Children of eight and up want one radio-controlled toy that races indoors, rears and spins on its tail, and drives straight into a pool. We need a 1:24 amphibious tracked stunt tank, styled as a low, angular pickup in black with silver accents. Its running gear should look sprung. It will be dropped, leaned on and used in sand, chlorinated water and sea water.

The 2.4 GHz pistol remote exists. So does the USB lead, whose two-pin plug (1.5 mm pitch) contains the 0.4 A charger for one 3.7 V lithium cell. The battery may be reachable only with a tool. Vehicle and remote share a carton of 255 x 235 x 130 mm.

We are a toy maker with our own toolroom and lines for moulding, stamping, spraying and final assembly. Established suppliers cover castings, turned and headed metal, sheet, wire, rubber, foam, textiles, gears, motors, electronics and print.

| Target | Value |
|---|---|
| Volume | 100,000 a year |
| Factory cost, vehicle only | US$9 at most |
| Size over everything | 250 x 165 x 125 mm at most |
| Mass | 600 g at most |
| Speed on a hard floor | 0.8 m/s at least |
| Ramp climbed | 20 degrees at least |
| Driving time | 15 min at least |
| Displacement, fully under | 1.3 times its mass at least |
| Water protection | IP67 |
| Radio range on land | 30 m at least |
| Hand on the cab roof; head-on crash | 100 N each |
| Landing on the tail | 50 N |
| Outermost part of the tail in a tip-over, from behind or sideways | 50 N |
| Pull on any wheel | 70 N |

The designer's answer:

**Floating first**

Water decides the layout. I assume about 500 g to start with; the pieces later add up to nearer 530 g. The dry room must carry that, and everything that turns must be driven from inside it.

I can either seal a gearbox in each track or keep motors, gears, battery and radio in one hull. Separate gearboxes need their own seals plus a sealed cable each. One hull needs four openings besides the deck: two shafts, a battery and a switch. I take the hull. It is a tub 64 mm wide between the tracks, with a side area of about 8,000 mm², so 0.51 litre. The raised parts of the deck bring it past 0.6 litre. The plastic outside, some 260 g, displaces nearly its own weight. All told that is about 1.6 times the mass.

A propeller would want a third motor and a third shaft seal, and the cost aim rules that out. Instead each belt carries 40 straight fins, 7 mm high, which grip on land and paddle afloat. Steering is by the difference in speed between the tracks.

The tub's flange is 76 mm wide. An 18 mm belt, two frames and the wheels on each side bring the width to 144 mm.

**Getting the nose up**

Four road wheels a side stand level, the last 120 mm behind the front drum. The fifth is raised by 18 mm, so the tank can rock back onto it. I drive the rear drums. The motors then lie about 150 mm back, behind the last level wheel, where their weight helps the nose to rise. At the front they would hold it down.

Sprung wheels would need ten arms and springs. The brief only asks for the look, so the struts and coils are moulded into the outer frames and the wheels are fixed. That is the cost aim at work.

**From motor to floor**

A brushed 130-size can suits a 3.7 V cell and the price. I count on 15,000 rpm under light load and 8 mN m at stall. Stages of 10:26, 10:30 and 12:30 give 19.5:1, so the drum turns at 770 rpm. At 14.85 mm to the middle of the belt that is 1.2 m/s, or about 1 m/s after losses in cell and bridges.

Two stages would need about 4.4:1 each, so a 44-tooth wheel on the output. With its clearance and cover it takes a radius of 13.5 mm, and the tail is only 12.7 mm inside. Three stages fit.

At stall and a full 3.7 V the drum gets 8 mN m x 19.5 x 0.7 = 0.11 N m. The current limit should hold it to about 0.065 N m, but I size the gears and the shaft for the full figure. In running I allow 0.03 N m, which gives 4.0 N from both belts. A 20 degree ramp takes 5.2 N x sin 20° = 1.8 N plus friction. The last mesh sees 0.11 / 0.0075 = 15 N. On a face of 3.2 mm at module 0.5, with a form factor of 0.3, that is about 30 MPa, half of what moulded acetal yields at (some 60 MPa). The shaft's 1.9 mm square sees about 77 MPa in torsion, so it is stainless steel.

The two motors lie one above the other, pointing opposite ways, in a PA6 case. Its halves are the same piece turned over, so one mould serves both sides. Each half also backs the other's motor, and the motors need no screws.

Wet rubber slips on a smooth drum, so each fin has a lug inside the belt that drops into one of eight pockets. The same acetal drum serves as idler. The TPE belt is moulded about 4 mm short and stretched on, which saves a tensioner.

**Keeping the water out**

Each 3 mm shaft runs in a sintered bronze bush on the dry side, with an O-ring of 1.8 mm cord outside it. The gland leaves 1.6 mm, so the squeeze is 11%: light, because the shaft turns, and packed with grease. The shaft goes through this ring last, square end first, so I give it a point, rounded corners and a shallow ramp.

The deck closes on a 1.6 mm silicone cord in a groove 1.2 mm deep. Its 14 screws stand outside the cord, and the track screws end in blind bosses, so no screw opens a path inward.

Fifteen minutes at 2.5 A takes 0.625 Ah, and a 14500 cell holds 0.65 Ah. Charging it in place would put a socket through the hull that a child must remember to plug. I make the battery a module that comes out from below, with the socket in its collar, dry when fitted. Lying flat, the cell would need a hatch of at least 56 x 18 mm and a seal some 140 mm long. Standing up under the cab it needs only a round ring of 27 mm bore, about 90 mm long. Two M2 screws in brass inserts hold the lid, since it is opened at each charge and must need a tool. They stay captive in it.

The switch is pressed through a silicone boot in a well, 3 mm inside the belly, where the floor can't touch it.

**Taking the knocks**

In a crash a rib behind the bumper's face closes a 0.2 mm gap and bears on the front of the deck, so the load doesn't hang on two screws. When the tank rears too far, the bed's lip lands first. Three ribs back it, and two braces tie its screw bosses to the bed. The arms styled as exhausts end about 2 mm ahead of the lip and catch a further or sideways tip. A post carries each across the belt to the inner frame.

A child will pull at the wheels. Each road wheel is pressed on a knurled axle whose inner end stands 6.85 mm deep in its bearing. I estimate that 70 N opens the frames by about 2 mm, so the axle's end stays in. The grip of wheel and roller on the axle isn't shown; it has to be worked out, with the creep of ABS. The end discs are screwed to their drums.

**Making and wiring it**

At 100,000 a year, moulds pay for nearly every piece. Hull, deck, body, frames and wheels are ABS, with walls mostly of 1.6 to 1.8 mm and draft. Only the hull, bumper and rollers need slides or side pins. Silver pieces are separate, so little masking is needed. Shafts and axles are headed from stainless wire; contacts and tabs are stamped.

One board carries the radio, the controller and two bridges limited to 2.25 A each. So 3 A plugs serve the motors, and a 10 A plug the battery. The quarter-wave aerial, 31 mm, stands inside under the deck. All wires lie inside the dry hull or the battery module, and none crosses a moving joint.

Gearbox, boot, board and contacts go into the hull from above, then gasket and deck. Each track is built flat on its inner frame and closed by seven ties and the arm's screw. Its shaft is pushed through the seal, and four screws are driven through windows in the outer frame. The same four release a whole track for repair. Body and bumper follow. The bumper's screws also clamp the deck at the nose, so I test for leaks only once it and the battery are in place.

**Check against the brief**

- Size: met, 224 x 144 x 113 mm. That leaves 91 mm of the carton's width for the remote, whose size I have to ask for.
- Mass: met by estimate, 500 to 530 g; to be weighed.
- Speed: not shown. The 1 m/s holds under light load, before the current cap that the driving time needs. At 0.03 N m each motor gives 2.2 of its 8 mN m and slows by about a quarter, below 0.8 m/s. The belts' drag has to be measured, and a stronger motor fitted if it is that high; to be tested with the cap set.
- Ramp: thrust suffices. I expect it to tip back onto the fifth wheels near 25 degrees; to be tested.
- Rearing: by that angle, 5.2 N x tan 25° = 2.4 N lifts the nose, and the current limit leaves 2 x 0.065 / 0.01485 = 8.8 N. Grip and balance on the tail are to be tested.
- Driving time: 0.65 / 2.5 = 0.26 h, just under 16 min. The margin is thin and the low-voltage cut-off eats into it; to be tested. Only 4% of the charge is to spare and the cut-off will probably take more, so the controller caps the mean current. A discharge test has to set the cap, which costs speed that may not be in hand.
- Displacement: met by estimate, 1.6 times. It should float about 10 degrees tail down; how well the fins drive it is to be tested.
- IP67: to be tested. The gasket's squeeze falls from 25% at the screws to about 15% between them, the battery lid and the switch boot's clamp can each bow between their two screws, and the shaft rings will wear. The bowing has to be worked out, and lid or clamp stiffened if it uses up the squeeze.
- Sand, pool and sea water: not shown. Axles, shafts and screws are 304 steel, the idler pins 303 and the battery screws' retaining clips 301, which all pit in sea water; 316 should replace them, but isn't in the model yet. Wear by sand is to be tested.
- Range: to be tested.
- Roof, crash, tail, tip-over and wheel pull: to be tested. So are drops, from a height that the buyer has to name. The rear cage is trim; I estimate that in ABS a cross bar would bear only 12 N, so a hand there could break it, and broken ABS leaves stubs that cut. The rear cage is therefore moulded in a tough, flexible TPU, so that it bends away and springs back; its glued joints to the body have to be tested.
- Battery: met. It takes a tool to open, and its socket has the lead's 1.5 mm pitch.
- Volume: the processes suit it.
- Cost: not costed, so US$9 stays open until every piece is priced, before moulds are ordered. Shared gearbox halves and drums, brushed motors and dummy springs serve it; 65 tapping screws work against it.

design.py (build123d, millimetres) builds the pieces and their assembly, and ends with product, the parts list, where each made piece names the folder of its shop programs. Its other words: bodies: what moves as one, the first standing still; joins: how the copies of a body hold; joints: a tree, each at 0 in the pose drawn; holds_by: the pair that keeps a setting, or hand, or load; couples: gears, screws, belts and cables; rolls: how it runs on the floor; cables: drawn only; order: each copy with the way it comes from, and how far; show: about six seconds of the product at work; along: threaded on before the wire is fixed; in_place: wound, tied or threaded where it sits; yearly: how many are made in a year; spec: the ratings, loads, sizes and flows of such a product; drives: what moves each axis. Part 1 of 3:

FILE: design.py
"""Amphibious radio-controlled stunt tank, 1:24: sealed hull, two geared motors, two finned belts, faceted body."""
import math
from functools import cache

from build123d import *

# x runs across (+x is the vehicle's left), y rearward from the front drums' axis, z up from the floor.

# ---- Walls, draft and screws
WALL = 1.8
THIN = 1.6
DRAFT = 1
FINE_DRAFT = 0.6  # in bores, on ribs and on running faces
SCREW_D, SCREW_HEAD_D, SCREW_HEAD_H = 2.2, 4.2, 1.8  # ST2.2 pan head, ISO 7049
SHORT_SCREW, LONG_SCREW = 6.5, 9.5
PILOT, CLEAR, HEAD_ROOM, BOSS_D = 1.75, 2.6, 4.8, 4.4

# ---- Running gear, as (y, z)
FRONT, REAR = (0, 47), (175.5, 57.5)
ROAD_Z = 19
ROAD = [*((23.5 + 32.3 * k, ROAD_Z) for k in range(4)), (149, 37)]
UPPER = [(36, 56.2), (63.5, 58.6), (92.5, 61), (119.5, 62.4), (144.5, 63.8)]
ARM_POST = (177, 87)
TIES = [(15.6, 34.6), (39.7, 22), (104.3, 22), (134.7, 28), *((y, z - 5) for y, z in UPPER[::2])]  # screws between the frames, 5 clear of the belt's lugs
DRUM_R, ROLLER_R, RING_R = 14.2, 11.2, 16
BELT_X, BELT_W, BELT_WEB = 54, 18, 1.3  # middle, width and web; 90 Shore A
BELT_GRIP = 0.65  # drawn as moulded, so far inside its wheels: fitted, it is stretched by 4 mm, pulls 4.4 N and stays taut to 0.11 N m
FINS, FIN_H, FIN_T, FIN_CORNER = 40, 7, 1.5, 1.3
LUG_H, LUG_W, LUG_ROOT, LUG_TIP, POCKETS = 2, 4.4, 3.2, 2, 8  # one drive lug under each fin
AXLE_D, AXLE_X, AXLE_L, AXLE_END = 2, 40.6, 28, 0.3
SHAFT_D, SHAFT_X, SHAFT_L, SQUARE, SQUARE_L = 3, 20, 36, 1.9, 10
SHAFT_TIP_D, SHAFT_END_D, SHAFT_RAMP = 1.3, 2.5, 1  # a point, rounded corners and a 14 degree ramp lead the shaft through its seal
LEAD_IN = 0.7  # at the mouths of the bearings that the outer frame brings over axles and journals
IDLER_PIN_L = 16
PRESS, KNURLED, RUN = 0.05, 0.025, 0.2  # interference of a plain and of a knurled seat, and running play, on diameter
END_PLAY = 0.25
ROLLER_HALF, ROLLER_HUB, GROOVE_H = 8.7, 6.3, 2.6  # the groove is as deep as the drums' pockets
JOURNAL_D, DISC_SQUARE, DISC_SEAT = 6, 4.2, 1.9
DRUM_BUSH_D, DRUM_BUSH_SQUARE, DRUM_BUSH_FLANGE, SLIP = 8.4, 9.2, 0.8, 0.1  # pressed into the outer frame, where its square flange keeps it from turning
ROAD_WHEEL_X, END_DISC_X = 64.1, 66.3
ROAD_WHEEL_SECTION = [(0, 5.8), (3.5, 5.8), (3.8, 5.5), (3.9, 4.7), (5.3, 4.7), (5.8, 3.9), (7, 3.9), (11.9, 4.7), (12.3, 5.4), (14, 5.4), (14.05, 2.5),
                      (12.6, 2.5), (12.3, 3.3), (7, 2.5), (4.6, 2.5), (4.2, 3.2), (2.5, 3.2), (2.4, 0), (0, 0)]
END_DISC_SECTION = [(0, 3.2), (2.35, 3.2), (2.45, 5.6), (3.9, 5.6), (4.1, 4.4), (5, 4.4), (5.1, 3.9), (8.2, 3.5), (8.5, 2.4), (9.5, 2.4), (9.8, 1.4), (11.6, 1.4), (12.9, 5.2),
                    (14.1, 5.2), (14.25, 0), (8.3, 0), (7, 2.1), (4.2, 2.5), (4.1, 0), (0, 0)]
WHEEL_SLOTS, WHEEL_BOLTS, RIM_BLEND = 4, 6, 0.6

# ---- Side frames, as (y, z); a third number is the radius of a wheel that the outline runs round (negative: a hollow)
INNER_X, INNER_DEPTH, OUTER_X, RIM = 38, 6.3, 63.5, 1.3
INNER_OUTLINE = [(*FRONT, RING_R), (*ROAD[0], 10), (39.7, 7, -7), (*ROAD[1], 10), (72, 7, -7), (*ROAD[2], 10), (104.3, 7, -7), (*ROAD[3], 10), (*REAR, 15),
                 (178, 86.5, 8), (153.5, 75.3, -4)]
OUTER_OUTLINE = [(0, 33), (14, 19), (21, 14.5), (123, 14.5), (152, 31), (178, 46), (188.5, 60), (186, 86), (183, 94.5), (171, 91.5), (150, 71.3), (96, 68.3), (90, 65.3), (30, 63.3), (0, 62)]
WINDOWS = [[(24, 29), (45, 29), (65, 31.5), (65, 43), (51, 55.5), (28, 55), (22, 54.5), (20, 52), (19, 37)],
           [(103, 29.5), (125, 29.5), (146, 45), (158, 53), (157, 60.5), (102, 58.5), (91, 50.5), (87.5, 45), (87.5, 37), (89, 35.5), (98, 35.5)]]
TOP_RAILS = [[(6, 60.6), (32, 61.8), (32, 63.7), (6, 62.6)], [(40, 61.8), (88, 63.6), (88, 65.5), (40, 63.9)], [(95, 66.6), (150, 69.6), (150, 71.7), (95, 68.6)]]
RIB_H, RAIL_H, RING_H, RING_WALL = 2.8, 4, 7.5, 1.35
UPPER_D, UPPER_H, SPOKE_H, SPOKES, UPPER_CAP_D = 17, 6.9, 5.9, 5, 3.6
SPOKE_GAP = [(4.1, -0.8, 1.1), (5.6, -1.65, 1.3), (5.6, 1.65, 1.3), (4.1, 0.8, 1.1)]
POST_D, SOCKET, BRACE_T = 5, 1.5, 1.2
PILLAR_D, TIE_BOSS_H, TIE_ROOT_H = 7.4, 5.5, 1.8  # a tie: a hollow pillar of the inner frame, and a boss of the outer one in its socket
NOSE_RIB, NOSE_RIB_H = (18, 55), 3.6  # the end of a rib that rises from the first tie behind the front shroud
# Dummy suspension: (path, width, height) of each rod, (from, to, width, ribs, height) of each ribbed link, and (from, to, width, turns) of each coil spring
RODS = [([(39.5, 39), (48.3, 56.6)], 2.9, 2.9), ([(43.3, 46.6), (46.3, 52.6)], 4.1, 3.4), ([(103.3, 42), (108.6, 59.3)], 3.3, 2.9), ([(104.8, 47), (106.9, 53.8)], 4.5, 3.4),
        ([(109, 59.6), (109.3, 68)], 1.4, 3.1), ([(3.5, 33.5), (15, 22)], 1.4, 2.7), ([(13, 37.5), (17.3, 29)], 1.4, 2.7)]
LINKS = [((18, 37.3), (25.7, 44.3), 3.2, 2, 2.5), ((27, 45.3), (46, 34.3), 5, 4, 3), ((94, 35.4), (101.8, 39.8), 3.2, 2, 2.5), ((103, 41), (111, 31.5), 5, 4, 3)]
PIVOTS = [(27, 45.3), (103, 41)]
KNUCKLE = [(35.2, 37.2), (40.6, 34.1), (43.6, 39.2), (38.2, 42.3)]
SPRINGS = [((76.5, 32.6), (76.5, 46), 3.6, 7), ((80.6, 32.6), (80.6, 46), 3.6, 7), ((72.8, 46), (67.2, 51.5), 3.4, 3), ((81.8, 47.3), (87.8, 54.2), 4.2, 4)]
SPRING_SEAT = 2
# Exhaust stacks: (path, width, height, how far from the end its collar starts). Their ends are cut on the slant
STACK_BACK, STACK_SLANT = 1.5, -12  # their backs stand out from the frame's by this much
STACKS = [([(150.5, 71.6), (171.5, 92.2), (198, 100.7)], 5.5, 7.2, 8), ([(156.5, 71.8), (174.3, 87.7), (193.5, 93.9)], 4.8, 6.5, 4.5),
          ([(164, 78.1), (189, 85)], 5, 6.8, 5.5), ([(160, 73), (183.5, 78.3)], 4.4, 6.1, 4.5)]

# ---- Hull, in its own frame (x, v, w): w = 0 is the rim, which rises toward the tail
RIM_Z, TILT = 54, 5
HULL = Location((0, 0, RIM_Z), (TILT, 0, 0))
SIDEWAYS = Plane.YZ.location  # lays a piece's z along x


def in_hull(x, y, z):
    return (HULL.inverse() * Pos(x, y, z)).position


def in_world(x, v, w):
    return (HULL * Pos(x, v, w)).position


NOSE, TAIL = tuple(in_hull(0, *FRONT))[1:], tuple(in_hull(0, *REAR))[1:]
FLOOR, TUB_HALF, FLANGE_T, NOSE_R, TAIL_R = -44.5, 32, 2.5, 15.5, 14.5
HULL_PROFILE = [(*NOSE, NOSE_R), (18.5, FLOOR + 6, 6), (135.5, FLOOR + 6, 6), (*TAIL, TAIL_R), (187, 10, 3), (-13.4, 10, 3)]
WAIST = (26, 130)  # the skin stands out as a lip only ahead of and behind this
RIM_OUTLINE = [(-34, -17), (34, -17), (INNER_X, -15.4), (INNER_X, 190), (34, 192), (-34, 192), (-INNER_X, 190), (-INNER_X, -15.4)]
SEAL_HALF, SEAL_FRONT, SEAL_REAR, SEAL_R, CORD, GROOVE_W, GROOVE_D = 32.2, -15.2, 190.1, 4, 1.6, 2.1, 1.2  # the cord is of 40 Shore A
FLANGE_X, EAR_V, EAR_D, EAR_H = 35.6, 194.2, 7, 6
SIDE_SCREWS_V = (-9, 29, 67, 105, 143, 181)
TAIL_SCREWS = [(13, EAR_V), (-13, EAR_V)]
DECK_SCREWS = [*((s * FLANGE_X, v) for s in (1, -1) for v in SIDE_SCREWS_V), *TAIL_SCREWS]
BODY_SCREWS = [(FLANGE_X, 40), (-FLANGE_X, 40), (28, EAR_V), (-28, EAR_V)]
BUMPER_SCREWS, BUMPER_EAR_H, BUMPER_SEAT = [(26, -18.8), (-26, -18.8)], 4.8, 2.8
FORK_W, FORK_V = 6, -19.4  # the deck's two forks, which the bumper's bosses clamp to the hull's ears
DECK_PEGS = [(FLANGE_X, 12), (-FLANGE_X, 170)]
FRAME_SCREWS = [(29.5, 36), (55.8, 40), (120.4, 42), (151, 54)]  # (y, z), in line with the outer frame's windows
SHAFT_BOSS_D, SHAFT_HOLE, SPIGOT = 9.4, 3.8, 1.5
# A sintered bush 3 x 6 x 4 on the dry side; outside it an O-ring 3 x 1.8, squeezed by 11%, in a gland packed with silicone grease that the inner frame shuts
BUSH_OD, BUSH_L, SHAFT_RING, SHAFT_RING_BORE, SHAFT_RING_ROOM = 6, 4, 1.8, 6.2, 2.9
BUSH_X = INNER_X + SPIGOT - SHAFT_RING_ROOM - BUSH_L
# Deck: half width, front, rear and height of each hump. The first two are the beams that hold the gasket down; the third is over the battery well
HUMPS = [(31, -13, 178, 7.6), (31, 160, 188, 6), (16, 47, 96, 34)]

# ---- Battery module, which plugs in from below
WELL_V, LID_L, LID_W, LID_T, SCALLOP_R, SCALLOP_D = 62, 38, 34, 3.2, 5.5, 1.8
SEAT = FLOOR + LID_T
COLLAR = [(-1.5, -1.5, 9.5), (1.5, -1.5, 9.5), (4.5, 4.5, 6.5), (-4.5, 4.5, 6.5)]  # unequal corners key it
COLLAR_H, BARREL_D, CASE_WALL, CASE_TOP, WELL_GAP = 14, 18.6, 1.2, 1.5, 0.3
LID_SCREWS = [(16, -10.5), (-16, 10.5)]
LID_SCREW_D, LID_SCREW_L, INSERT_D, INSERT_L = 2, 8, 3, 4  # M2 in brass inserts, since they are undone at each charge
LID_NECK_D, LID_NECK_L, CLIP_D, CLIP_T, CLIP_ROOM = 1.5, 5, 4, 0.4, 3.4  # a DIN 6799 washer on its neck keeps each screw in the lid, and lies in a recess of the seat
# O-ring 27 x 1.5 of 40 Shore A, drawn free: it is stretched 3% onto the groove's inner wall, and pinched there by six nibs
BATTERY_RING, BATTERY_CORD, BATTERY_LAND, BATTERY_GROOVE, BATTERY_GROOVE_W, NIBS, NIB_GAP = 27, 1.5, 27.8, 1.1, 2.1, 6, 1.25
DIRECTOR_W, DIRECTOR_H, TRAP_W, TRAP_D = 0.6, 0.35, 1.1, 0.2  # the ridge on the lid that the ultrasonic weld melts, and the trench that takes the melt
CELL_D, CELL_L, CELL_Z, CELL_BUTTON = 14.2, 52, 6.6, (5.5, 0.8)  # IEC 14500 with its protection
TAB_T, TAB_W, TAB_BEND = 0.2, 3, 0.3
TERMINAL_X, TERMINAL_V, TERMINAL_D, TERMINAL_OUT, TERMINAL_HEAD_D, TERMINAL_HEAD_H = 3.5, -4.4, 2, 1.2, 3.2, 0.6
# The terminals are knurled and pressed into the case. A foam pad, squeezed by 30%, keeps the cell from rattling; three posts stop it in a landing
PAD_SIZE, PAD_V, PAD_T, PAD_SEAT, LID_FLOOR = (9, 9), -2.5, 6, 2.2, -0.8
CELL_STOPS, CELL_PLAY = [(5.8, -1.8), (-5.8, -1), (-2.8, 4.8)], 0.2
SPACER_D, SPACER_BORE, SPACER_T, SPACER_SLOT = 13.4, 6.4, 2, 3
SPACER_Z = CELL_Z + CELL_L - CELL_BUTTON[1]
CASE_H = SPACER_Z + SPACER_T + TAB_T + TERMINAL_HEAD_H + CASE_TOP
ZH = dict(size=(4.5, 3.5, 4.5), pitch=1.5, pin=0.5, hole=0.7)  # JST ZH, 1 A: the socket for the USB lead, whose plug holds the charger
CHARGE_X, CHARGE_V, CHARGE_LEAD_D = 6.4, 2.6, 0.5  # place of the socket's back, and its leads
WELL_H, CONTACT_V, CONTACT_BOSS_H = CASE_H + 1.8, 7.2, 5
CONTACT_W = SEAT + WELL_H + THIN + CONTACT_BOSS_H
STRIP_T, STRIP_BEND, CONTACT_ARM, CONTACT_PAD, CONTACT_TAIL, CONTACT_FOOT, CONTACT_PRELOAD = 0.25, 1.5, 4, 5.4, 7, 3.2, 0.8  # drawn free; each presses with about 1.6 N
TAIL_HOLE = 1.2  # for the lead
CONTACT_REACH = CONTACT_V - TERMINAL_V - STRIP_BEND - 0.6
CONTACT_DROP = CONTACT_W - (SEAT + CASE_H + TERMINAL_OUT) + CONTACT_PRELOAD

# ---- Receiver board and power switch
BOOT_SEAT = FLOOR + 6.6  # at the top of a well, so that the boot's crown stays 3 inside the belly
BOARD_V, BOARD_W, BOARD_SIZE, BOARD_T, BOARD_CORNER = 104, BOOT_SEAT + 11, (52, 34), 1.6, 2
BOARD_SCREWS = [(22.5, -13.5), (-22.5, -13.5), (0, 13.5)]
SWITCH_AT, BATTERY_PLUG_AT, MOTOR_PLUGS_AT, AERIAL_AT = (0, -3), (-11, -12), [(20.5, 12.5), (-20.5, 12.5)], (18, -7.5)
AERIAL_D, AERIAL_L = 0.6, 31  # a quarter wave at 2.4 GHz
SWITCH_W, SWITCH_H, SWITCH_OUT, SWITCH_STEM, SWITCH_TRAVEL, SWITCH_PINS, SWITCH_HOLE = 8.5, 8.2, 12.5, 3.3, 2.5, (2.5, 5), 0.9
SWITCH_V = BOARD_V + SWITCH_AT[1]
VH = dict(size=(7.9, 7, 9.4), pitch=3.96, pin=1.14, hole=1.7)  # JST VH, 10 A
XH = dict(size=(7.4, 5.75, 7), pitch=2.5, pin=0.64, hole=1)  # JST XH, 3 A
BOOT_HOLE, BOOT_FLANGE_D, BOOT_FLANGE_T, BOOT_SQUEEZE, BOOT_WALL, BOOT_DEPTH, BOOT_CROWN_D, BOOT_GAP = 13, 18.6, 2, 0.5, 0.6, 3.6, 6.4, 0.2  # the boot is of 40 Shore A
CLAMP_X, CLAMP_T, CLAMP_BOSS_H, SLEEVE_D = 13.5, 2.1, 5.2, 18

# ---- Gearbox, in its own frame (along v, along w, along x) from the output axis; the right half is the left one turned over
MODULE, SHIFT, BACKLASH, CENTRE_PLAY = 0.5, 0.3, 0.08, 0.05
STAGES = [(10, 26), (10, 30), (12, 30)]  # pinion and wheel: 19.5 to 1
CENTRES = [MODULE * (a + b) / 2 + CENTRE_PLAY for a, b in STAGES]
MOTOR_D, MOTOR_FLATS, MOTOR_L, MOTOR_CAP, MOTOR_TABS, MOTOR_TAB_X, MOTOR_SHAFT_D, MOTOR_SHAFT_L, MOTOR_BOSS_D, MOTOR_BOSS_H = 20.1, 15.1, 25, 5, 3, 6.6, 2, 9.5, 6.1, 1.6  # 130 can
MOTOR_BACK_D, MOTOR_BACK_H, MOTOR_RISE = 10, 2, 7.7
SECOND = (-CENTRES[2], 0)
FIRST = (SECOND[0] - CENTRES[1], 0)
MOTOR = (FIRST[0] - math.sqrt(CENTRES[0] ** 2 - MOTOR_RISE ** 2), MOTOR_RISE)
PLATE_Z, PLATE_T, COVER_Z = 14.5, 1.5, 27.2
GEAR_Z = [(16.8, 19.3), (19.9, 22.7), (23.3, 26.5)]  # faces of the three wheels
PINION_Z, PINION_W = 16.7, 4
GEAR_PIN_D, GEAR_PIN_Z, GEAR_PIN_L = 2, 14.7, 14
OUTPUT_HUB_D, INNER_JOURNAL_D, OUTER_JOURNAL_D = 4.7, 3.8, 5.4  # the hub passes the second gear's tips by 0.35
CHAMBER = [(0, 0, 10), (*MOTOR, 5.3), (*FIRST, 9.2), (*SECOND, 10)]
CASE_SCREW, COVER_SCREWS, MOUNTS, WEB_T = (-40, 4.5), [(-10, 13.8), (-40, -4.5)], [(-7.8, 5), (-47.5, 5)], 1.8
CASE_PEG, CASE_PEG_D, CASE_PEG_L = (-13, 9), 1.8, 2.5  # each half's peg enters the other's hole
OUTPUT_BOSS_D, CRADLE_X = 8.2, 28.9  # the covers' output bosses drop between ribs of the hull, which line them up with the bushes
GEARBOX = HULL * Pos(0, *TAIL) * SIDEWAYS

# ---- Body: each facet is three of its corners (x, y, z), mirrored to the other side
BODY_WALL, BED_RIM_Z, BED_FLOOR_Z = 1.7, 88, 79
BROW, CHEEK, SHOULDER = (17.7, -9, 83.3), (19, -11, 77.6), (34.7, 3.7, 78)
HOOD = [(0, -9, 83.3), BROW, (0, 58.5, 107)]
ROOF = [(0, 58.5, 107), (18, 58.5, 107), (0, 87, 107.8)]
ROOF_EDGE = [(0, 87, 107.8), (18, 87, 107.8), (0, 101, 103.6)]
BUTTRESS = [(0, 101, 103.6), (24, 101, 103.6), (0, 126.5, BED_RIM_Z)]
FLANK = [SHOULDER, (21.2, 58.5, 103.7), (32.1, 87.5, 91)]
QUARTER = [(37, 97, 85), (24.9, 102, 103.3), (36.2, 127, BED_RIM_Z)]
BED_SIDE = [(36, 100, BED_RIM_Z), (36, 187, BED_RIM_Z), (38.2, 100, 78)]
SILL = [(38.2, 0, 78), (38.2, 150, 78), (38.5, 0, 64)]
FACE = [[(0, -9, 83.3), BROW, CHEEK], [(0, -11, 77.6), CHEEK, (0, -12.3, 69)]]
CORNER = [[BROW, CHEEK, SHOULDER], [CHEEK, SHOULDER, (37.5, 3.4, 68)]]
BROW_BEVEL = [[(0, -9.25, 82.6), (17.9, -9.25, 82.6), (0, -7.3, 83.9)], [(17.9, -9.25, 82.6), (28.6, 3, 86.9), (17.4, -7.3, 83.9)]]
CHIN = [[(0, -11.9, 71.6), (19.9, -11.9, 71.6), (0, -11.75, 68)], [(23, -9.6, 69.6), (36, 2.9, 71.1), (23, -9.45, 65)]]
UNDER = [(0, 0, 50), (9, 0, 50), (0, 9, 50)]
CABIN = [HOOD, ROOF, ROOF_EDGE, BUTTRESS, FLANK, QUARTER, BED_SIDE, SILL, *FACE, *CORNER, *BROW_BEVEL, *CHIN, UNDER, [(0, 128, 88), (9, 128, 88), (0, 131, 70)]]
DOOR = [[(38.7, 4.5, 75.5), (39.2, 90, 83.2), (39.1, 4.5, 62)], [(34.5, 3.7, 78.2), (38.7, 4.5, 75.5), (39.2, 90, 83.2)],
        [(34.7, 4, 78), (38.7, 5, 75.5), (38.5, 3.8, 64)], [(39, 90, 83), (39, 96, 76), (36, 91.5, 85.5)], [(0, 2, 79.5), (9, 2, 79.5), (0, 90, 89)], CORNER[1], CHIN[1], UNDER]
SKIRT = [[(39.3, 25, 73), (39.5, 85, 78.3), (44.2, 92, 70)], [(38.7, 6, 64), (39.2, 22, 72.7), (44, 26, 65.5)], [(39.5, 85, 78.3), (44.2, 92, 70), (39.5, 93, 70)], CORNER[1], CHIN[1], UNDER]
TAB = [[(37.8, 136.5, 81.5), (37.8, 150, 81.5), (44.2, 134, 73.5)], [(37.8, 136.5, 81.5), (44.2, 134, 73.5), (38, 134, 73.5)],
       [(37.8, 150, 81.5), (44.2, 151.2, 73.5), (38, 151.2, 73.5)], UNDER]
BED_TOP = [(0, 100, BED_RIM_Z), (9, 100, BED_RIM_Z), (0, 200, BED_RIM_Z)]
BED = [BED_TOP, BED_SIDE, SILL, [(26, 200.3, BED_RIM_Z), (36, 186.5, BED_RIM_Z), (26.2, 200.8, 84)], [(0, 200.3, BED_RIM_Z), (26, 200.3, BED_RIM_Z), (0, 200.8, 84)],
       [(0, 104, 60), (9, 104, 60), (0, 104, 88)], [(35.9, 125, BED_RIM_Z), (35.1, 104, BED_RIM_Z), (36.7, 104, 84.5)], UNDER]
BED_HOLLOW = [[(0, 120, BED_FLOOR_Z), (9, 120, BED_FLOOR_Z), (0, 190, BED_FLOOR_Z)], [(29.5, 124, BED_RIM_Z), (29.5, 175, BED_RIM_Z), (29, 124, BED_FLOOR_Z)],
              [(29.5, 175, BED_RIM_Z), (19.4, 191.5, BED_RIM_Z), (28.8, 175, BED_FLOOR_Z)], [(0, 191.5, BED_RIM_Z), (19.4, 191.5, BED_RIM_Z), (0, 191, BED_FLOOR_Z)],
              [(0, 102, 103.6), (20, 102, 103.6), (0, 122, BED_FLOOR_Z)], [(20, 102, 103.6), (29.5, 124, BED_RIM_Z), (27.5, 122, BED_FLOOR_Z)], [(0, 0, 120), (9, 0, 120), (0, 9, 120)]]
HEM = [(-40, 63.6), (6, 63.8), (92.5, 69.6), (97, 71.8), (155, 74), (165, 85), (240, 85)]  # the lower edge, as (y, z)
LOUVRES, LOUVRE_PITCH, LOUVRE_FIRST, LOUVRE_SPAN = 6, 2.05, 73.2, (98, 132)
BED_RIBS, BED_RIB_PITCH, BED_RIB_W, BED_RIB_H = 11, 4.2, 3, 0.7
BED_BEVEL = [(-29.2, 128), (29.2, 128), (29.2, 174.9), (19.2, 191.2), (-19.2, 191.2), (-29.2, 174.9)]  # the foot of the bevel round the bed's rim
CLEATS_X, CLEATS_Y, CLEAT_L, CLEAT_W = (31.7, 33.9), (151, 175), 7, 1.1
# Raised panels, as a facet and an outline (y, z) in it: one that rises out of the flank under the side window, and a strip along the buttress
SILL_PANEL = [(34.55, 3.7, 78), (21.5, 58.5, 103.7), (32.65, 87.5, 91)], [(13, 79.3), (88, 85.4), (82.3, 90.7), (15.5, 85.3)]
BUTTRESS_STRIP = [(x + 0.4, y, z) for x, y, z in QUARTER], [(106, 99.4), (105, 97.8), (118.5, 89.8), (122, 89.8)]
REAR_PANEL = [BED_TOP, [(37.3, 137, BED_RIM_Z), (37.3, 180, BED_RIM_Z), (37.5, 137, 81)], [(37.3, 137, BED_RIM_Z), (36, 135.6, BED_RIM_Z), (37.5, 137, 81)],
              [(37.3, 180, BED_RIM_Z), (36, 183, BED_RIM_Z), (37.5, 180.8, 81)], UNDER]
TAIL_RIBS_X, TAIL_RIB_W, TAIL_BRACE = (-15, 0, 15), 13.8, (20, 187.5, 7.6)  # the tail's lip is ribbed, and its bosses tied to the bed: it lands when the tank rears
ROOF_PANEL = [(-13, 66), (13, 66), (13, 85), (-13, 85)]
BACK_PANEL = [(-13, 117.5), (-10.5, 108), (10.5, 108), (13, 117.5)]
WINDSCREEN = [(-15, 1.2), (15, 1.2), (21.5, 9.5), (15.5, 54.5), (-15.5, 54.5), (-21.5, 9.5)]  # (x, y)
SIDE_WINDOW = [(15.2, 86.9), (83, 92.4), (87.5, 90.9), (97.3, 95.7), (96.5, 102), (84.5, 104.7), (58.4, 103.5), (15.4, 88.9)]  # (y, z)
PANE_T, PANE_SINK, GATE_RELIEF = 1, 0.7, 2.5  # the panes are inlaid
# Front cage rail: x, y, underside, height. Rear cage bars in plan, as (x, v)
RAIL = [(25.6, 2.8, 87.55, 1.2), (25.4, 7.2, 89.1, 3), (25, 13.5, 92.8, 3), (18.4, 59.5, 107.9, 3), (18.3, 86, 109.3, 3), (18.6, 93, 106.1, 3.6), (18.7, 97.5, 104.75, 1.3)]
RAIL_W, CROSS_BARS, RAIL_PEGS = 3.4, (61.5, 84.5), [(25.2, 5.5, 88.5), (18.6, 95, 105.4)]
TENT = [[(0, 103, 103), (20, 103, 103), (0, 151, 102.3)], [(24.6, 103, 103), (24.8, 151, 102.3), (34, 130, BED_RIM_Z)], UNDER]
CAGE_T, CAGE_SIDE_T, CAGE_PEG_D, CAGE_PEG_L, CAGE_PEGS = 2.4, 3.6, 2, 3.5, [(32.5, 129.3, BED_RIM_Z), (32.5, 166.3, BED_RIM_Z)]
CAGE_SIDE = [(21.8, 107.5), (26, 107.5), (26, 130), (36, 130), (36, 133.8), (26, 133.8), (26, 151.5), (35.6, 171.5), (35.6, 173.2), (33, 173.2), (24.6, 155.2), (21.8, 155.2)]
CAGE_SLEEVE, CAGE_FOOT_D = [(21.4, 146), (26.4, 146), (26.4, 151.4), (29.3, 157.4), (25.9, 159), (24.3, 155.6), (21.4, 155.6)], 5
CAGE_CROSS, CAGE_BAR_W, CAGE_INNER_X, CAGE_TIES = (129.7, 153.7), 2.7, 16.3, (135, 148)  # trim, in TPU: it bends away under a hand, where an ABS cross bar would break at 12 N; in a roll-over, roof and arms land first

# ---- Bumper
BUMPER_WALL = 1.8
BUMPER_TOP, BUMPER_FOOT, WING_ROOT, WING_KNEE, WING_TIP = (19.2, -20.6, 68.7), (29.6, -22.2, 53), (24.4, -20.7, 63.7), (37.8, -7.8, 67.8), (38.7, 1.2, 69.3)
BUMPER_FRONT = [(0, *BUMPER_TOP[1:]), BUMPER_TOP, BUMPER_FOOT]
BUMPER_MIDDLE = [BUMPER_FRONT, [(0, *BUMPER_TOP[1:]), BUMPER_TOP, (0, -14.6, 69.7)], [BUMPER_TOP, (19.8, -14.6, 69.7), BUMPER_FOOT],
                 [(0, -20.7, 67.8), (9, -20.7, 67.8), (0, -19.2, 68.95)]]
BUMPER_WINGS = [[(0, -20.5, 66), (9, -20.5, 66), (0, -21.8, 53)], [WING_ROOT, (29.6, -22, 53), (37.6, -8.3, 65)], [WING_ROOT, WING_KNEE, WING_TIP],
                [WING_KNEE, WING_TIP, (37.9, -7.8, 60)], [(0, -20, 67.5), (9, -20, 67.5), (0, 2, 70)]]
BUMPER_HEM = [(-30, 52), (-20.3, 53), (-9, 62.6), (1.5, 64.4), (1.5, 90), (-30, 90)]
# Panels of its face: half width below and above, from and to in z, depth
BUMPER_RECESS, BUMPER_STEPS = (24, 15.5, 52, 64.6, 0.9), [(24.5, 20, 52.8, 59.2, 0.55), (10.3, 8.3, 59, 62.2, 0.35), (13.9, 10, 52.4, 57, 0.1)]
BUMPER_LIP = (19.3, 22.3, 50.5, 53.2, 1.3)
BUMPER_RIB_W, BUMPER_GAP = 3.2, 0.2  # a rib behind the face, which a crash presses against the deck


# ================================================================ Shapes that many pieces use
def rect(x0, y0, x1, y1, r=0):
    """A rectangle's outline; with r, rounded."""
    corners = [(x0 + r, y0 + r), (x1 - r, y0 + r), (x1 - r, y1 - r), (x0 + r, y1 - r)]
    return [(*c, r) for c in corners] if r else corners


def grown(outline, by):
    """An anticlockwise outline of corners or wheels, moved outward."""
    if len(outline[0]) == 3:
        return [(x, y, r + by) for x, y, r in outline]
    out = []
    for a, b, c in zip(outline[-1:] + outline, outline, outline[1:] + outline[:1]):
        p, q = (Vector(n[1] - m[1], m[0] - n[0]).normalized() for m, n in ((a, b), (b, c)))
        out.append(tuple(Vector(b) + (p + q) * (by / (1 + p.dot(q))))[:2])
    return out


def wraps(wheels):
    """For a band round these wheels: the angles at which it meets and leaves each."""
    leave = [math.atan2(b[1] - a[1], b[0] - a[0]) - math.acos((a[2] - b[2]) / math.dist(a[:2], b[:2])) for a, b in zip(wheels, wheels[1:] + wheels[:1])]
    return [(m, m + math.copysign((n - m) * math.copysign(1, w[2]) % math.tau, w[2])) for w, m, n in zip(wheels, leave[-1:] + leave, leave)]


def loop(outline, z=0):
    if len(outline[0]) == 2:
        return Wire.make_polygon([(*p, z) for p in outline])
    arcs = [[(x + r * math.cos(t), y + r * math.sin(t), z) for t in (m, (m + n) / 2, n)] for (x, y, r), (m, n) in zip(outline, wraps(outline))]
    return Wire([e for a, b in zip(arcs, arcs[1:] + arcs[:1]) for e in (Edge.make_three_point_arc(*a), Edge.make_line(a[2], b[0]))])


def lofted(sections):
    """A loft with flat faces through sections of as many corners each."""
    rings = [[Vector(p) for p in section] for section in sections]
    panels = [rings[0], rings[-1]]
    for low, high in zip(rings, rings[1:]):
        for a, b, c, d in zip(low, low[1:] + low[:1], high[1:] + high[:1], high):
            panels += [[a, b, c, d]] if abs((b - a).cross(c - a).normalized().dot(d - a)) < 1e-8 else [[a, b, c], [a, c, d]]
    return Solid(Shell([Face(Wire.make_polygon(panel)) for panel in panels]))


def prism(outline, z0, z1, draft=DRAFT):
    """A drafted extrusion: true at z0, narrowing toward z1."""
    ends = (outline, z0), (grown(outline, -abs(z1 - z0) * math.tan(math.radians(draft))), z1)
    if len(outline[0]) == 3:
        return Solid.make_loft([loop(*end) for end in ends], ruled=True)
    return lofted([[(*p, z) for p in corners] for corners, z in ends])


def peg(at, d, z0, z1, draft=DRAFT):
    """A drafted boss or a core pin: d at z0, narrowing toward z1."""
    plane, length = Plane((*at, z0), x_dir=(1, 0, 0), z_dir=(0, 0, z1 - z0)), abs(z1 - z0)
    if not draft:
        return Solid.make_cylinder(d / 2, length, plane)
    return Solid.make_cone(d / 2, d / 2 - length * math.tan(math.radians(draft)), length, plane)


def hole(at, d, z0, z1):
    return peg(at, d, z0, z1, 0)


def pilot(at, mouth, floor):
    """The hole for a tapping screw: PILOT across where the thread bites."""
    return peg(at, PILOT + 0.06, mouth, floor, FINE_DRAFT)


def lead_in(at, d, mouth, way, by=LEAD_IN):
    """The cone that widens the mouth of a bore, which runs on from there along way."""
    return peg(at, d + 2 * by, mouth, mouth + way * (by + 0.1), 45)


def pipe(path, width, height, base=0, slant=0):
    """A round-backed bar on the plane z = base, mitred at its bends, with drafted sides and ends; slant turns its last face."""
    points, r = [Vector(*p, base) for p in path], width / 2
    ways = [(b - a).normalized() for a, b in zip(points, points[1:])]
    lean, side, parts = Vector(0, 0, 0.05), max(height - base - r, 0.3), []
    for k, way in enumerate(ways):
        start, foot = Plane(points[k] - way * width, x_dir=(-way.Y, way.X, 0), z_dir=way), r + 0.03 * side
        section = Wire([Edge.make_line((-foot, 0), (foot, 0)), Edge.make_line((foot, 0), (r, side)),
                        Edge.make_three_point_arc((r, side), (0, min(height - base, side + 0.98 * r)), (-r, side)), Edge.make_line((-r, side), (-foot, 0))])
        bar = Solid.extrude(start * Face(section), points[k + 1] - points[k] + way * 2 * width)
        bar = bar.split(Plane(points[k], z_dir=way + ways[k - 1] if k else way - lean), Keep.TOP)
        parts.append(bar.split(Plane(points[k + 1], z_dir=way + ways[k + 1] if k + 1 < len(ways) else way.rotate(Axis.Z, slant) + lean), Keep.BOTTOM))
    return parts[0].fuse(*parts[1:]) if parts[1:] else parts[0]


def towards(a, b, by):
    return tuple(Vector(a) + (Vector(b) - Vector(a)).normalized() * by)[:2]


def both(points):
    """(x, ...) on the left and on the right."""
    return [(s * p[0], *p[1:]) for p in points for s in (1, -1)]


def twin(shape):
    return [shape, shape.mirror(Plane.YZ)]


def facet(corners, inside=(0, 60, 80)):
    """The plane through three corners, in the hull's frame, facing away from inside."""
    a, b, c = (in_hull(*p) for p in corners)
    normal = (b - a).cross(c - a).normalized()
    return Plane(a, x_dir=b - a, z_dir=normal if normal.dot(a - in_hull(*inside)) > 0 else -normal)


def faceted(facets, inside, wall=0, beyond=None):
    """The symmetric block that these facets bound, less a wall; beyond keeps only what lies further out than that x, on the left."""
    block = Solid.make_box(160, 340, 200, Plane((-80, -80, -80)))
    for corners in facets:
        plane = facet(corners, inside).offset(-wall)
        block = block.split(plane, Keep.BOTTOM)
        if abs(plane.z_dir.X) > 1e-6 and beyond is None:
            block = block.split(Plane((-plane.origin.X, plane.origin.Y, plane.origin.Z), z_dir=(-plane.z_dir.X, plane.z_dir.Y, plane.z_dir.Z)), Keep.BOTTOM)
    return block if beyond is None else block.split(Plane.YZ.offset(beyond), Keep.TOP)


def across(outline, half=70):
    """A side outline (y, z) drawn right across, in the hull's frame."""
    return SIDEWAYS * prism([tuple(in_hull(0, *p))[1:] for p in outline], -half, half, 0)


def laid_on(plane, points, way):
    """Points dropped along way onto a facet, as an anticlockwise outline in that facet's plane."""
    way = in_hull(*way) - in_hull(0, 0, 0)
    spots = [in_hull(*p) for p in points]
    flat = [tuple(plane.to_local_coords(p + way * ((plane.origin - p).dot(plane.z_dir) / way.dot(plane.z_dir))))[:2] for p in spots]
    return flat if sum(a[0] * b[1] - a[1] * b[0] for a, b in zip(flat, flat[1:] + flat[:1])) > 0 else flat[::-1]


def sunk(plane, outline, depth, bevel):
    """A bevelled recess in a facet; outline is its floor."""
    return plane * prism(outline, -depth, 0.3, -bevel)


# ================================================================ Hull and deck
def hull_room():
    inside = SIDEWAYS * prism(grown(HULL_PROFILE, -WALL), -INNER_X, INNER_X, 0)
    return inside & prism(rect(WALL - TUB_HALF, SEAL_FRONT + 1.5, TUB_HALF - WALL, SEAL_REAR - 1.8, 2), 1, FLOOR, FINE_DRAFT)


def hull_recess():
    """The sunken left side, between the flange and the lips of nose and tail."""
    out = INNER_X + 0.5
    recess = prism(grown(HULL_PROFILE, -WALL), out, TUB_HALF) & prism(rect(-40, -60, 220, -FLANGE_T), out, TUB_HALF)
    return SIDEWAYS * recess.fuse(prism(rect(WAIST[0], FLOOR - 30, WAIST[1], -20), out, TUB_HALF))


def seal_line():
    return rect(-SEAL_HALF, SEAL_FRONT, SEAL_HALF, SEAL_REAR, SEAL_R)


def contact_windows(z0, z1):
    return [prism(rect(x - CONTACT_ARM / 2 - 0.6, WELL_V + TERMINAL_V - 1.7, x + CONTACT_ARM / 2 + 0.6, WELL_V + TERMINAL_V + 3), z1, z0) for x in (TERMINAL_X, -TERMINAL_X)]


def gearbox_screws():
    return both([(z, TAIL[0] + x) for x, z in MOUNTS])


def board_screws():
    return [(x, BOARD_V + y) for x, y in BOARD_SCREWS]


def frame_bosses():
    """(v, w) and the face's x of each boss for the track frame; the first is a spigot."""
    return [(tuple(in_hull(0, *at))[1:], INNER_X + SPIGOT * (at == FRAME_SCREWS[0])) for at in FRAME_SCREWS]


def cradle_rib(way):
    """Ahead of (-1) or behind (1) the left output boss, with a lead-in at its top."""
    near, top = TAIL[0] + way * (OUTPUT_BOSS_D + 0.05) / 2, TAIL[1] + 4
    sections = (FLOOR, -0.35, 2.2), (TAIL[1], 0, 1.5), (top - 2, 0.03, 1.45), (top, 0.7, 1.4)
    return lofted([[(x, v, w) for x, v in rect(CRADLE_X + a, min(near + way * a, near + way * b), TUB_HALF, max(near + way * a, near + way * b))] for w, a, b in sections])


def battery_groove():
    with BuildPart() as groove:
        with BuildSketch():
            Circle(BATTERY_LAND / 2 + BATTERY_GROOVE_W)
            Circle(BATTERY_LAND / 2, mode=Mode.SUBTRACT)
            with PolarLocations(BATTERY_LAND / 2 + NIB_GAP + 1, NIBS):
                Circle(1, mode=Mode.SUBTRACT)
        extrude(amount=BATTERY_GROOVE)
    return groove.part


def make_hull():
    inner, well, mount = FLOOR + WALL, Pos(0, WELL_V), TAIL[1] - WEB_T / 2
    with BuildPart() as hull:
        add(SIDEWAYS * prism(HULL_PROFILE, -INNER_X, INNER_X, 0))
        split(bisect_by=Plane.XY, keep=Keep.BOTTOM)
        add(twin(hull_recess()), mode=Mode.SUBTRACT)
        with BuildSketch():
            Polygon(*RIM_OUTLINE, align=None)
        extrude(amount=-FLANGE_T + 0.1)
        # ears for the bumper, the deck and the body
        add([prism([(x, v, EAR_D / 2), (x, v + 1.5, EAR_D / 2)], 0, -BUMPER_EAR_H) for x, v in BUMPER_SCREWS])
        add([prism([(x, v - 1.8, EAR_D / 2), (x, v, EAR_D / 2)], 0, -EAR_H) for x, v in BODY_SCREWS[2:]])
        add([prism([(x, v - 3.2, BOSS_D / 2), (x, v, BOSS_D / 2)], 0, -EAR_H - 1) for x, v in TAIL_SCREWS])
        # in the sunken sides: blind bosses for the deck and the track frames, and the shaft's housing
        sides = [prism(rect(v - BOSS_D / 2, -7, v + BOSS_D / 2, -1), TUB_HALF - 0.5, INNER_X - 0.1) for v in SIDE_SCREWS_V]
        sides += [peg(at, POST_D, x, TUB_HALF - 0.5, -DRAFT) for at, x in frame_bosses()]
        sides += [peg(TAIL, SHAFT_BOSS_D, INNER_X + SPIGOT, TUB_HALF - 0.5, -DRAFT)]
        add([s for side in sides for s in twin(SIDEWAYS * side)])
        add(hull_room(), mode=Mode.SUBTRACT)
        # battery well
        add(well * prism(rect(-LID_L / 2 - 2, -LID_W / 2 - 2, LID_L / 2 + 2, LID_W / 2 + 2, 3), FLOOR + 0.5, SEAT + 2.5))
        add(well * prism(grown(COLLAR, WELL_GAP + WALL), SEAT, SEAT + COLLAR_H + WELL_GAP + THIN, FINE_DRAFT))
        add(well * peg((0, 0), BARREL_D + 2 * (WELL_GAP + THIN), SEAT + COLLAR_H, SEAT + WELL_H + THIN, FINE_DRAFT))
        add([well * peg(at, 2 * INSERT_D + 0.8, SEAT + CLIP_ROOM + INSERT_L + 2.8, SEAT, -DRAFT) for at in LID_SCREWS])
        add([well * peg(at, BOSS_D, CONTACT_W, SEAT + WELL_H + 0.5, -DRAFT) for at in both([(TERMINAL_X, CONTACT_V)])])
        add(well * prism(rect(-LID_L / 2 - WELL_GAP, -LID_W / 2 - WELL_GAP, LID_L / 2 + WELL_GAP, LID_W / 2 + WELL_GAP, 1.2), SEAT, FLOOR - 1, -DRAFT), mode=Mode.SUBTRACT)
        add(well * prism(grown(COLLAR, WELL_GAP), SEAT, SEAT + COLLAR_H + WELL_GAP, FINE_DRAFT), mode=Mode.SUBTRACT)
        add(well * peg((0, 0), BARREL_D + 2 * WELL_GAP, SEAT + COLLAR_H, SEAT + WELL_H, FINE_DRAFT), mode=Mode.SUBTRACT)
        add(well * Pos(Z=SEAT) * battery_groove(), mode=Mode.SUBTRACT)
        add(contact_windows(SEAT + WELL_H - 0.2, SEAT + WELL_H + THIN + 0.2), mode=Mode.SUBTRACT)
        # posts for the gearbox, the board and the boot's clamp; the tall ones are cored from below
        add([peg(at, POST_D + 0.2, mount, FLOOR + 1, -DRAFT) & hull_room() for at in gearbox_screws()])
        add([rib for way in (1, -1) for rib in twin(cradle_rib(way) & hull_room())])
        add([peg(at, BOSS_D, BOARD_W, inner - 0.5, -FINE_DRAFT) for at in board_screws()])
        add([peg(at, BOSS_D, BOOT_SEAT + CLAMP_BOSS_H, inner - 0.5, -FINE_DRAFT) for at in both([(CLAMP_X, SWITCH_V)])])
        add([peg(at, 2.6, mount - 7.5, FLOOR - 1, -DRAFT) for at in gearbox_screws()] + [peg(at, 2, BOARD_W - 7.5, FLOOR - 1, -DRAFT) for at in board_screws()], mode=Mode.SUBTRACT)
        # the switch's well
        add(peg((0, SWITCH_V), BOOT_FLANGE_D, BOOT_SEAT, inner - 0.5, -DRAFT))
        add(peg((0, SWITCH_V), BOOT_HOLE, BOOT_SEAT, FLOOR, -4), mode=Mode.SUBTRACT)
        # gasket groove, and the pegs that place the deck
        with BuildSketch():
            add(Face(loop(grown(seal_line(), GROOVE_W / 2)), [loop(grown(seal_line(), -GROOVE_W / 2))]))
        extrude(amount=-GROOVE_D, mode=Mode.SUBTRACT)
        add([peg(at, 2, 0, 1.6, 4) for at in DECK_PEGS])
        # pilots, screw holes, and the seats of inserts, bush and O-ring
        pilots = [(DECK_SCREWS, 0, -5.7), (gearbox_screws(), mount, mount - 6), (board_screws(), BOARD_W, BOARD_W - 6),
                  (both([(CLAMP_X, SWITCH_V)]), BOOT_SEAT + CLAMP_BOSS_H, inner), (both([(TERMINAL_X, WELL_V + CONTACT_V)]), CONTACT_W, SEAT + WELL_H - 1)]
        add([pilot(at, z0, z1) for spots, z0, z1 in pilots for at in spots], mode=Mode.SUBTRACT)
        add([well * hole(at, INSERT_D, SEAT, SEAT + CLIP_ROOM + INSERT_L + 1.2) for at in LID_SCREWS], mode=Mode.SUBTRACT)
        add([well * peg(at, CLIP_D + 0.5, SEAT, SEAT + CLIP_ROOM, FINE_DRAFT) for at in LID_SCREWS], mode=Mode.SUBTRACT)
        add([hole(at, CLEAR, 0, -EAR_H) for at in BODY_SCREWS + BUMPER_SCREWS], mode=Mode.SUBTRACT)
        add([peg(at, HEAD_ROOM, -seat, -EAR_H - 1, -DRAFT) for spots, seat in ((BODY_SCREWS[2:], FLANGE_T), (BUMPER_SCREWS, BUMPER_SEAT)) for at in spots], mode=Mode.SUBTRACT)
        mouth = INNER_X + SPIGOT
        bores = [pilot(at, x, x - 5.6) for at, x in frame_bosses()] + [hole(TAIL, SHAFT_HOLE, TUB_HALF - 3, mouth), hole(TAIL, BUSH_OD - PRESS, BUSH_X, mouth)]
        bores += [hole(TAIL, SHAFT_RING_BORE, mouth - SHAFT_RING_ROOM, mouth), peg(TAIL, SHAFT_RING_BORE + 0.6, mouth, mouth - 0.8, 25)]
        add([b for bore in bores for b in twin(SIDEWAYS * bore)], mode=Mode.SUBTRACT)
    return hull.part


def make_deck():
    with BuildPart() as deck:
        with BuildSketch():
            Polygon(*RIM_OUTLINE, align=None)
            with Locations(*[(x, v - 1.5) for x, v in TAIL_SCREWS]):
                SlotCenterToCenter(3, EAR_D - 1, rotation=90)
            with Locations(*[(x, FORK_V) for x, _ in BUMPER_SCREWS]):
                Rectangle(FORK_W, FORK_W, align=(Align.CENTER, Align.MIN))
            with Locations(*[(x, v - 1) for x, v in BUMPER_SCREWS]):
                SlotCenterToCenter(2, CLEAR, rotation=90, mode=Mode.SUBTRACT)
        extrude(amount=WALL)
        for half, front, rear, height in HUMPS:
            hump = prism(rect(-half, front, half, rear, 5), 0.5, height, 1.5)
            add(hump.fillet(2.4, hump.faces().sort_by(Axis.Z)[-1].edges()))
        add([prism(grown(rect(-half, front, half, rear, 5), -THIN), -0.5, height - THIN, 1.5) for half, front, rear, height in HUMPS], mode=Mode.SUBTRACT)
        add([hole(at, CLEAR, 0, WALL) for at in DECK_SCREWS] + [hole(at, 2 + RUN, 0, WALL) for at in DECK_PEGS], mode=Mode.SUBTRACT)
        # notches for the body's bosses, which stand on the hull; they stop at the gasket's groove
        notch = FLANGE_X - SEAL_HALF - GROOVE_W / 2
        add([prism([(x, v, notch), (x + math.copysign(1.5, x), v, notch + 0.3)], 0, WALL, -DRAFT) for x, v in BODY_SCREWS[:2]], mode=Mode.SUBTRACT)
        add([peg(at, BOSS_D + 2 * RUN, 0, WALL, -DRAFT) for at in BODY_SCREWS[2:]], mode=Mode.SUBTRACT)
    return deck.part


def make_gasket():
    """Drawn at its free size; the deck squeezes it by a quarter at the screws, and by 15% or more between them."""
    with BuildPart() as gasket:
        line = loop(seal_line())
        with BuildSketch(Plane(line @ 0, z_dir=line % 0)):
            Circle(CORD / 2)
        sweep(path=line)
    return gasket.part


# ================================================================ Running gear
def belt_wheels(out=0):
    radii = [(*FRONT, DRUM_R), *((*ROAD[k], ROLLER_R) for k in (0, 3, 4)), (*REAR, DRUM_R)]
    return grown(radii, out - BELT_GRIP)


@cache
def fin_places():
    """(y, z, outward angle) of each fin, evenly spaced along the middle of the web."""
    line = loop(belt_wheels(BELT_WEB / 2))
    return [((line @ (k / FINS)).X, (line @ (k / FINS)).Y, math.degrees(math.atan2(-(line % (k / FINS)).X, (line % (k / FINS)).Y))) for k in range(FINS)]


def drum_turn(centre):
    """The angle at which a drum's pockets lie under the belt's lugs."""
    on_drum = [a for y, z, a in fin_places() if abs(math.dist((y, z), centre) - (DRUM_R - BELT_GRIP + BELT_WEB / 2)) < 1e-3]
    return on_drum[len(on_drum) // 2]

def make_belt():
    # Moulded in its running outline; a tool for a round ring of the same length would give a smoother run
    half, tip, lug = BELT_W / 2, BELT_WEB / 2 + FIN_H, -BELT_WEB / 2 - LUG_H
    blade = lambda z, top: [(*p, z) for p in grown(rect(0, -FIN_T / 2, top, FIN_T / 2), -z * math.tan(math.radians(FINE_DRAFT)))]
    with BuildPart() as tooth:
        add(lofted([blade(0, tip), blade(half - FIN_CORNER - 0.2, tip), blade(half - 0.2, tip - FIN_CORNER)]))
        add(prism([(lug, -LUG_TIP / 2), (-0.1, -LUG_ROOT / 2), (-0.1, LUG_ROOT / 2), (lug, LUG_TIP / 2)], 0, LUG_W / 2, 3))
    with BuildPart() as belt:
        add(prism(belt_wheels(BELT_WEB), 0, half, FINE_DRAFT))
        add(prism(belt_wheels(), 0, half, -FINE_DRAFT), mode=Mode.SUBTRACT)
        with Locations(*[Location((y, z, 0), angle) for y, z, angle in fin_places()]):
            add(tooth.part)
        mirror(about=Plane.XY)
    return belt.part


def make_drum():
    """Drive and idler drum alike, pressed on the shaft's knurl or the pin's grooves; z = 0 is its open, inner end."""
    base, floor = BELT_X - BELT_W / 2, DRUM_R - GROOVE_H
    flute = [(floor, -LUG_TIP / 2 - 0.2), (DRUM_R + 1, -LUG_ROOT / 2 - 0.5), (DRUM_R + 1, LUG_ROOT / 2 + 0.5), (floor, LUG_TIP / 2 + 0.2)]
    top = END_DISC_X - base + DISC_SEAT
    with BuildPart() as room:
        add(peg((0, 0), 2 * (DRUM_R - BELT_WEB), 0, BELT_W - THIN, FINE_DRAFT))
        with PolarLocations(0, POCKETS):
            add(prism(grown(flute, BELT_WEB), 0, BELT_W, -FINE_DRAFT), mode=Mode.SUBTRACT)
        with PolarLocations(0, POCKETS // 2):
            add(prism(rect(0, -0.5, DRUM_R, 0.5), 2, BELT_W, -FINE_DRAFT), mode=Mode.SUBTRACT)
    with BuildPart() as drum:
        add(peg((0, 0), 2 * DRUM_R + 0.1, 0, BELT_W, FINE_DRAFT))
        with PolarLocations(0, POCKETS):
            add(prism(flute, 0, BELT_W, -FINE_DRAFT), mode=Mode.SUBTRACT)
        add(room.part, mode=Mode.SUBTRACT)
        add(peg((0, 0), JOURNAL_D, 0, BELT_W - 1, -FINE_DRAFT))
        add([peg((0, 0), JOURNAL_D + 2.4, BELT_W, OUTER_X - base - END_PLAY), hole((0, 0), JOURNAL_D, BELT_W, END_DISC_X - base)])
        chamfer(drum.faces().sort_by(Axis.Z)[-1].edges(), 0.25)
        add(prism(rect(-DISC_SQUARE / 2, -DISC_SQUARE / 2, DISC_SQUARE / 2, DISC_SQUARE / 2, 0.6), top - DISC_SEAT, top))
        chamfer(drum.faces().sort_by(Axis.Z)[-1].edges(), 0.25)
        add([hole((0, 0), SHAFT_D - PRESS, -1, SHAFT_X + SHAFT_L - base), pilot((0, 0), top, top - 10)], mode=Mode.SUBTRACT)
        add(peg((0, 0), SHAFT_D + 0.6, 0, 0.6, 30), mode=Mode.SUBTRACT)
    return drum.part


def drum_bush_flange(play=0):
    half = (DRUM_BUSH_SQUARE + play) / 2
    return prism(rect(-half, -half, half, half, 2), 0, DRUM_BUSH_FLANGE, 0)


def make_drum_bush():
    """Takes the belt's pull and the drum's thrust; z = 0 is flush with the outer frame's back."""
    length = END_DISC_X - END_PLAY - OUTER_X
    with BuildPart() as bush:
        add([drum_bush_flange(), hole((0, 0), DRUM_BUSH_D, 0, length)])
        chamfer(bush.faces().sort_by(Axis.Z)[-1].edges(), 0.3)
        add(hole((0, 0), JOURNAL_D + RUN + 0.05, 0, length), mode=Mode.SUBTRACT)  # with room to swell in water
        add(lead_in((0, 0), JOURNAL_D + RUN, 0, 1, 0.55), mode=Mode.SUBTRACT)
    return bush.part


def make_roller():
    """Hidden behind each road wheel, and like it pressed on a knurl of the axle, which runs greased in both frames; the belt's lugs run in its groove."""
    r, groove, side = ROLLER_R, ROLLER_R - GROOVE_H, LUG_W / 2 + 0.4
    with BuildPart() as roller:
        with BuildSketch(Plane.XZ):
            Polygon(((AXLE_D - KNURLED) / 2, 0), (groove, 0), (groove, side), (r, side + 0.4), (r - 0.06, ROLLER_HALF), (r - 1.3, ROLLER_HALF), (r - 1.4, side + 1.7),
                    (groove - 1.3, side + 1.3), (groove - 1.4, 0.7), (2.5, 0.7), (2.4, ROLLER_HUB), (1.3, ROLLER_HUB), ((AXLE_D - KNURLED) / 2, ROLLER_HUB - 0.4), align=None)
            mirror(about=Plane.XZ)
        revolve(axis=Axis.Z)
    return roller.part


def wheel_slots(radius, width, angle):
    """Curved slots with square ends, evenly spaced round a wheel's face."""
    with BuildSketch() as slots:
        with BuildLine():
            for k in range(WHEEL_SLOTS):
                CenterArc((0, 0), radius, 360 * (k + 0.5) / WHEEL_SLOTS - angle / 2, angle)
        trace(line_width=width)
    return slots.sketch


def wheel_blank(section):
    """A wheel's section turned about its axle, with both edges of its rim blended."""
    face = max(z for r, z in section if r > 10)
    with BuildPart() as blank:
        with BuildSketch(Plane.XZ) as sketch:
            Polygon(*section[::-1], align=None)
            fillet([v for v in sketch.vertices() if v.X > 10 and abs(v.Y - face) < 0.01], RIM_BLEND)
        revolve(axis=Axis.Z)
    return blank.part


def make_road_wheel():
    with BuildPart() as wheel:
        add(wheel_blank(ROAD_WHEEL_SECTION))
        extrude(Pos(Z=3.95) * wheel_slots(10, 2.2, 60), 2, dir=(0, 0, 1), mode=Mode.SUBTRACT)
        with BuildSketch(Plane.XY.offset(5.45)):
            with PolarLocations(2.5, WHEEL_BOLTS):
                Circle(0.5)
        extrude(amount=1, mode=Mode.SUBTRACT)
        add([hole((0, 0), AXLE_D - KNURLED, 0, AXLE_X + AXLE_L - ROAD_WHEEL_X), peg((0, 0), AXLE_D + 0.5, 0, 0.5, 30)], mode=Mode.SUBTRACT)
    return wheel.part


def make_end_disc():
    side = (DISC_SQUARE + RUN / 2) / 2
    with BuildPart() as disc:
        add(wheel_blank(END_DISC_SECTION))
        extrude(Pos(Z=3.25) * wheel_slots(6.6, 1.2, 55), 2, dir=(0, 0, 1), mode=Mode.SUBTRACT)
        with BuildSketch(Plane.XY.offset(5.3)):
            with PolarLocations(3.2, WHEEL_BOLTS):
                Circle(0.35)
        extrude(amount=1, mode=Mode.SUBTRACT)
        add([prism(rect(-side, -side, side, side, 0.4), DISC_SEAT, 0, -3), hole((0, 0), CLEAR, 0, 6)], mode=Mode.SUBTRACT)
    return disc.part


def make_axle():
    with BuildPart() as axle:
        Cylinder(AXLE_D / 2, AXLE_L, align=(Align.CENTER, Align.CENTER, Align.MIN))
        chamfer(axle.edges().filter_by(GeomType.CIRCLE), AXLE_END)
    return axle.part


def shaft_section():
    r, end = SHAFT_D / 2, SHAFT_END_D / 2
    return [(0, 0), (SHAFT_TIP_D / 2, 0), (end, 1.5), (end, SQUARE_L + 0.5), (r, SQUARE_L + 0.5 + SHAFT_RAMP), (r, SHAFT_L - AXLE_END), (r - AXLE_END, SHAFT_L), (0, SHAFT_L)]


def make_drive_shaft():
    with BuildPart() as shaft:
        with BuildSketch(Plane.XZ):
            Polygon(*shaft_section(), align=None)
        revolve(axis=Axis.Z)
        with BuildSketch():
            Circle(SHAFT_D)
            Rectangle(SQUARE, SQUARE, mode=Mode.SUBTRACT)
        extrude(amount=SQUARE_L, mode=Mode.SUBTRACT)
    return shaft.part


# ================================================================ Side frames; z = 0 is the face toward the hull
def brace(a, b, beyond=0, width=BRACE_T, aside=0):
    """The outline of a rib through two points, running on beyond each."""
    a, b = Vector(towards(a, b, -beyond)), Vector(towards(b, a, -beyond))
    side = (b - a).normalized().rotate(Axis.Z, 90)
    return [tuple(p + side * (aside + s * width / 2))[:2] for p, s in ((a, -1), (b, -1), (b, 1), (a, 1))]
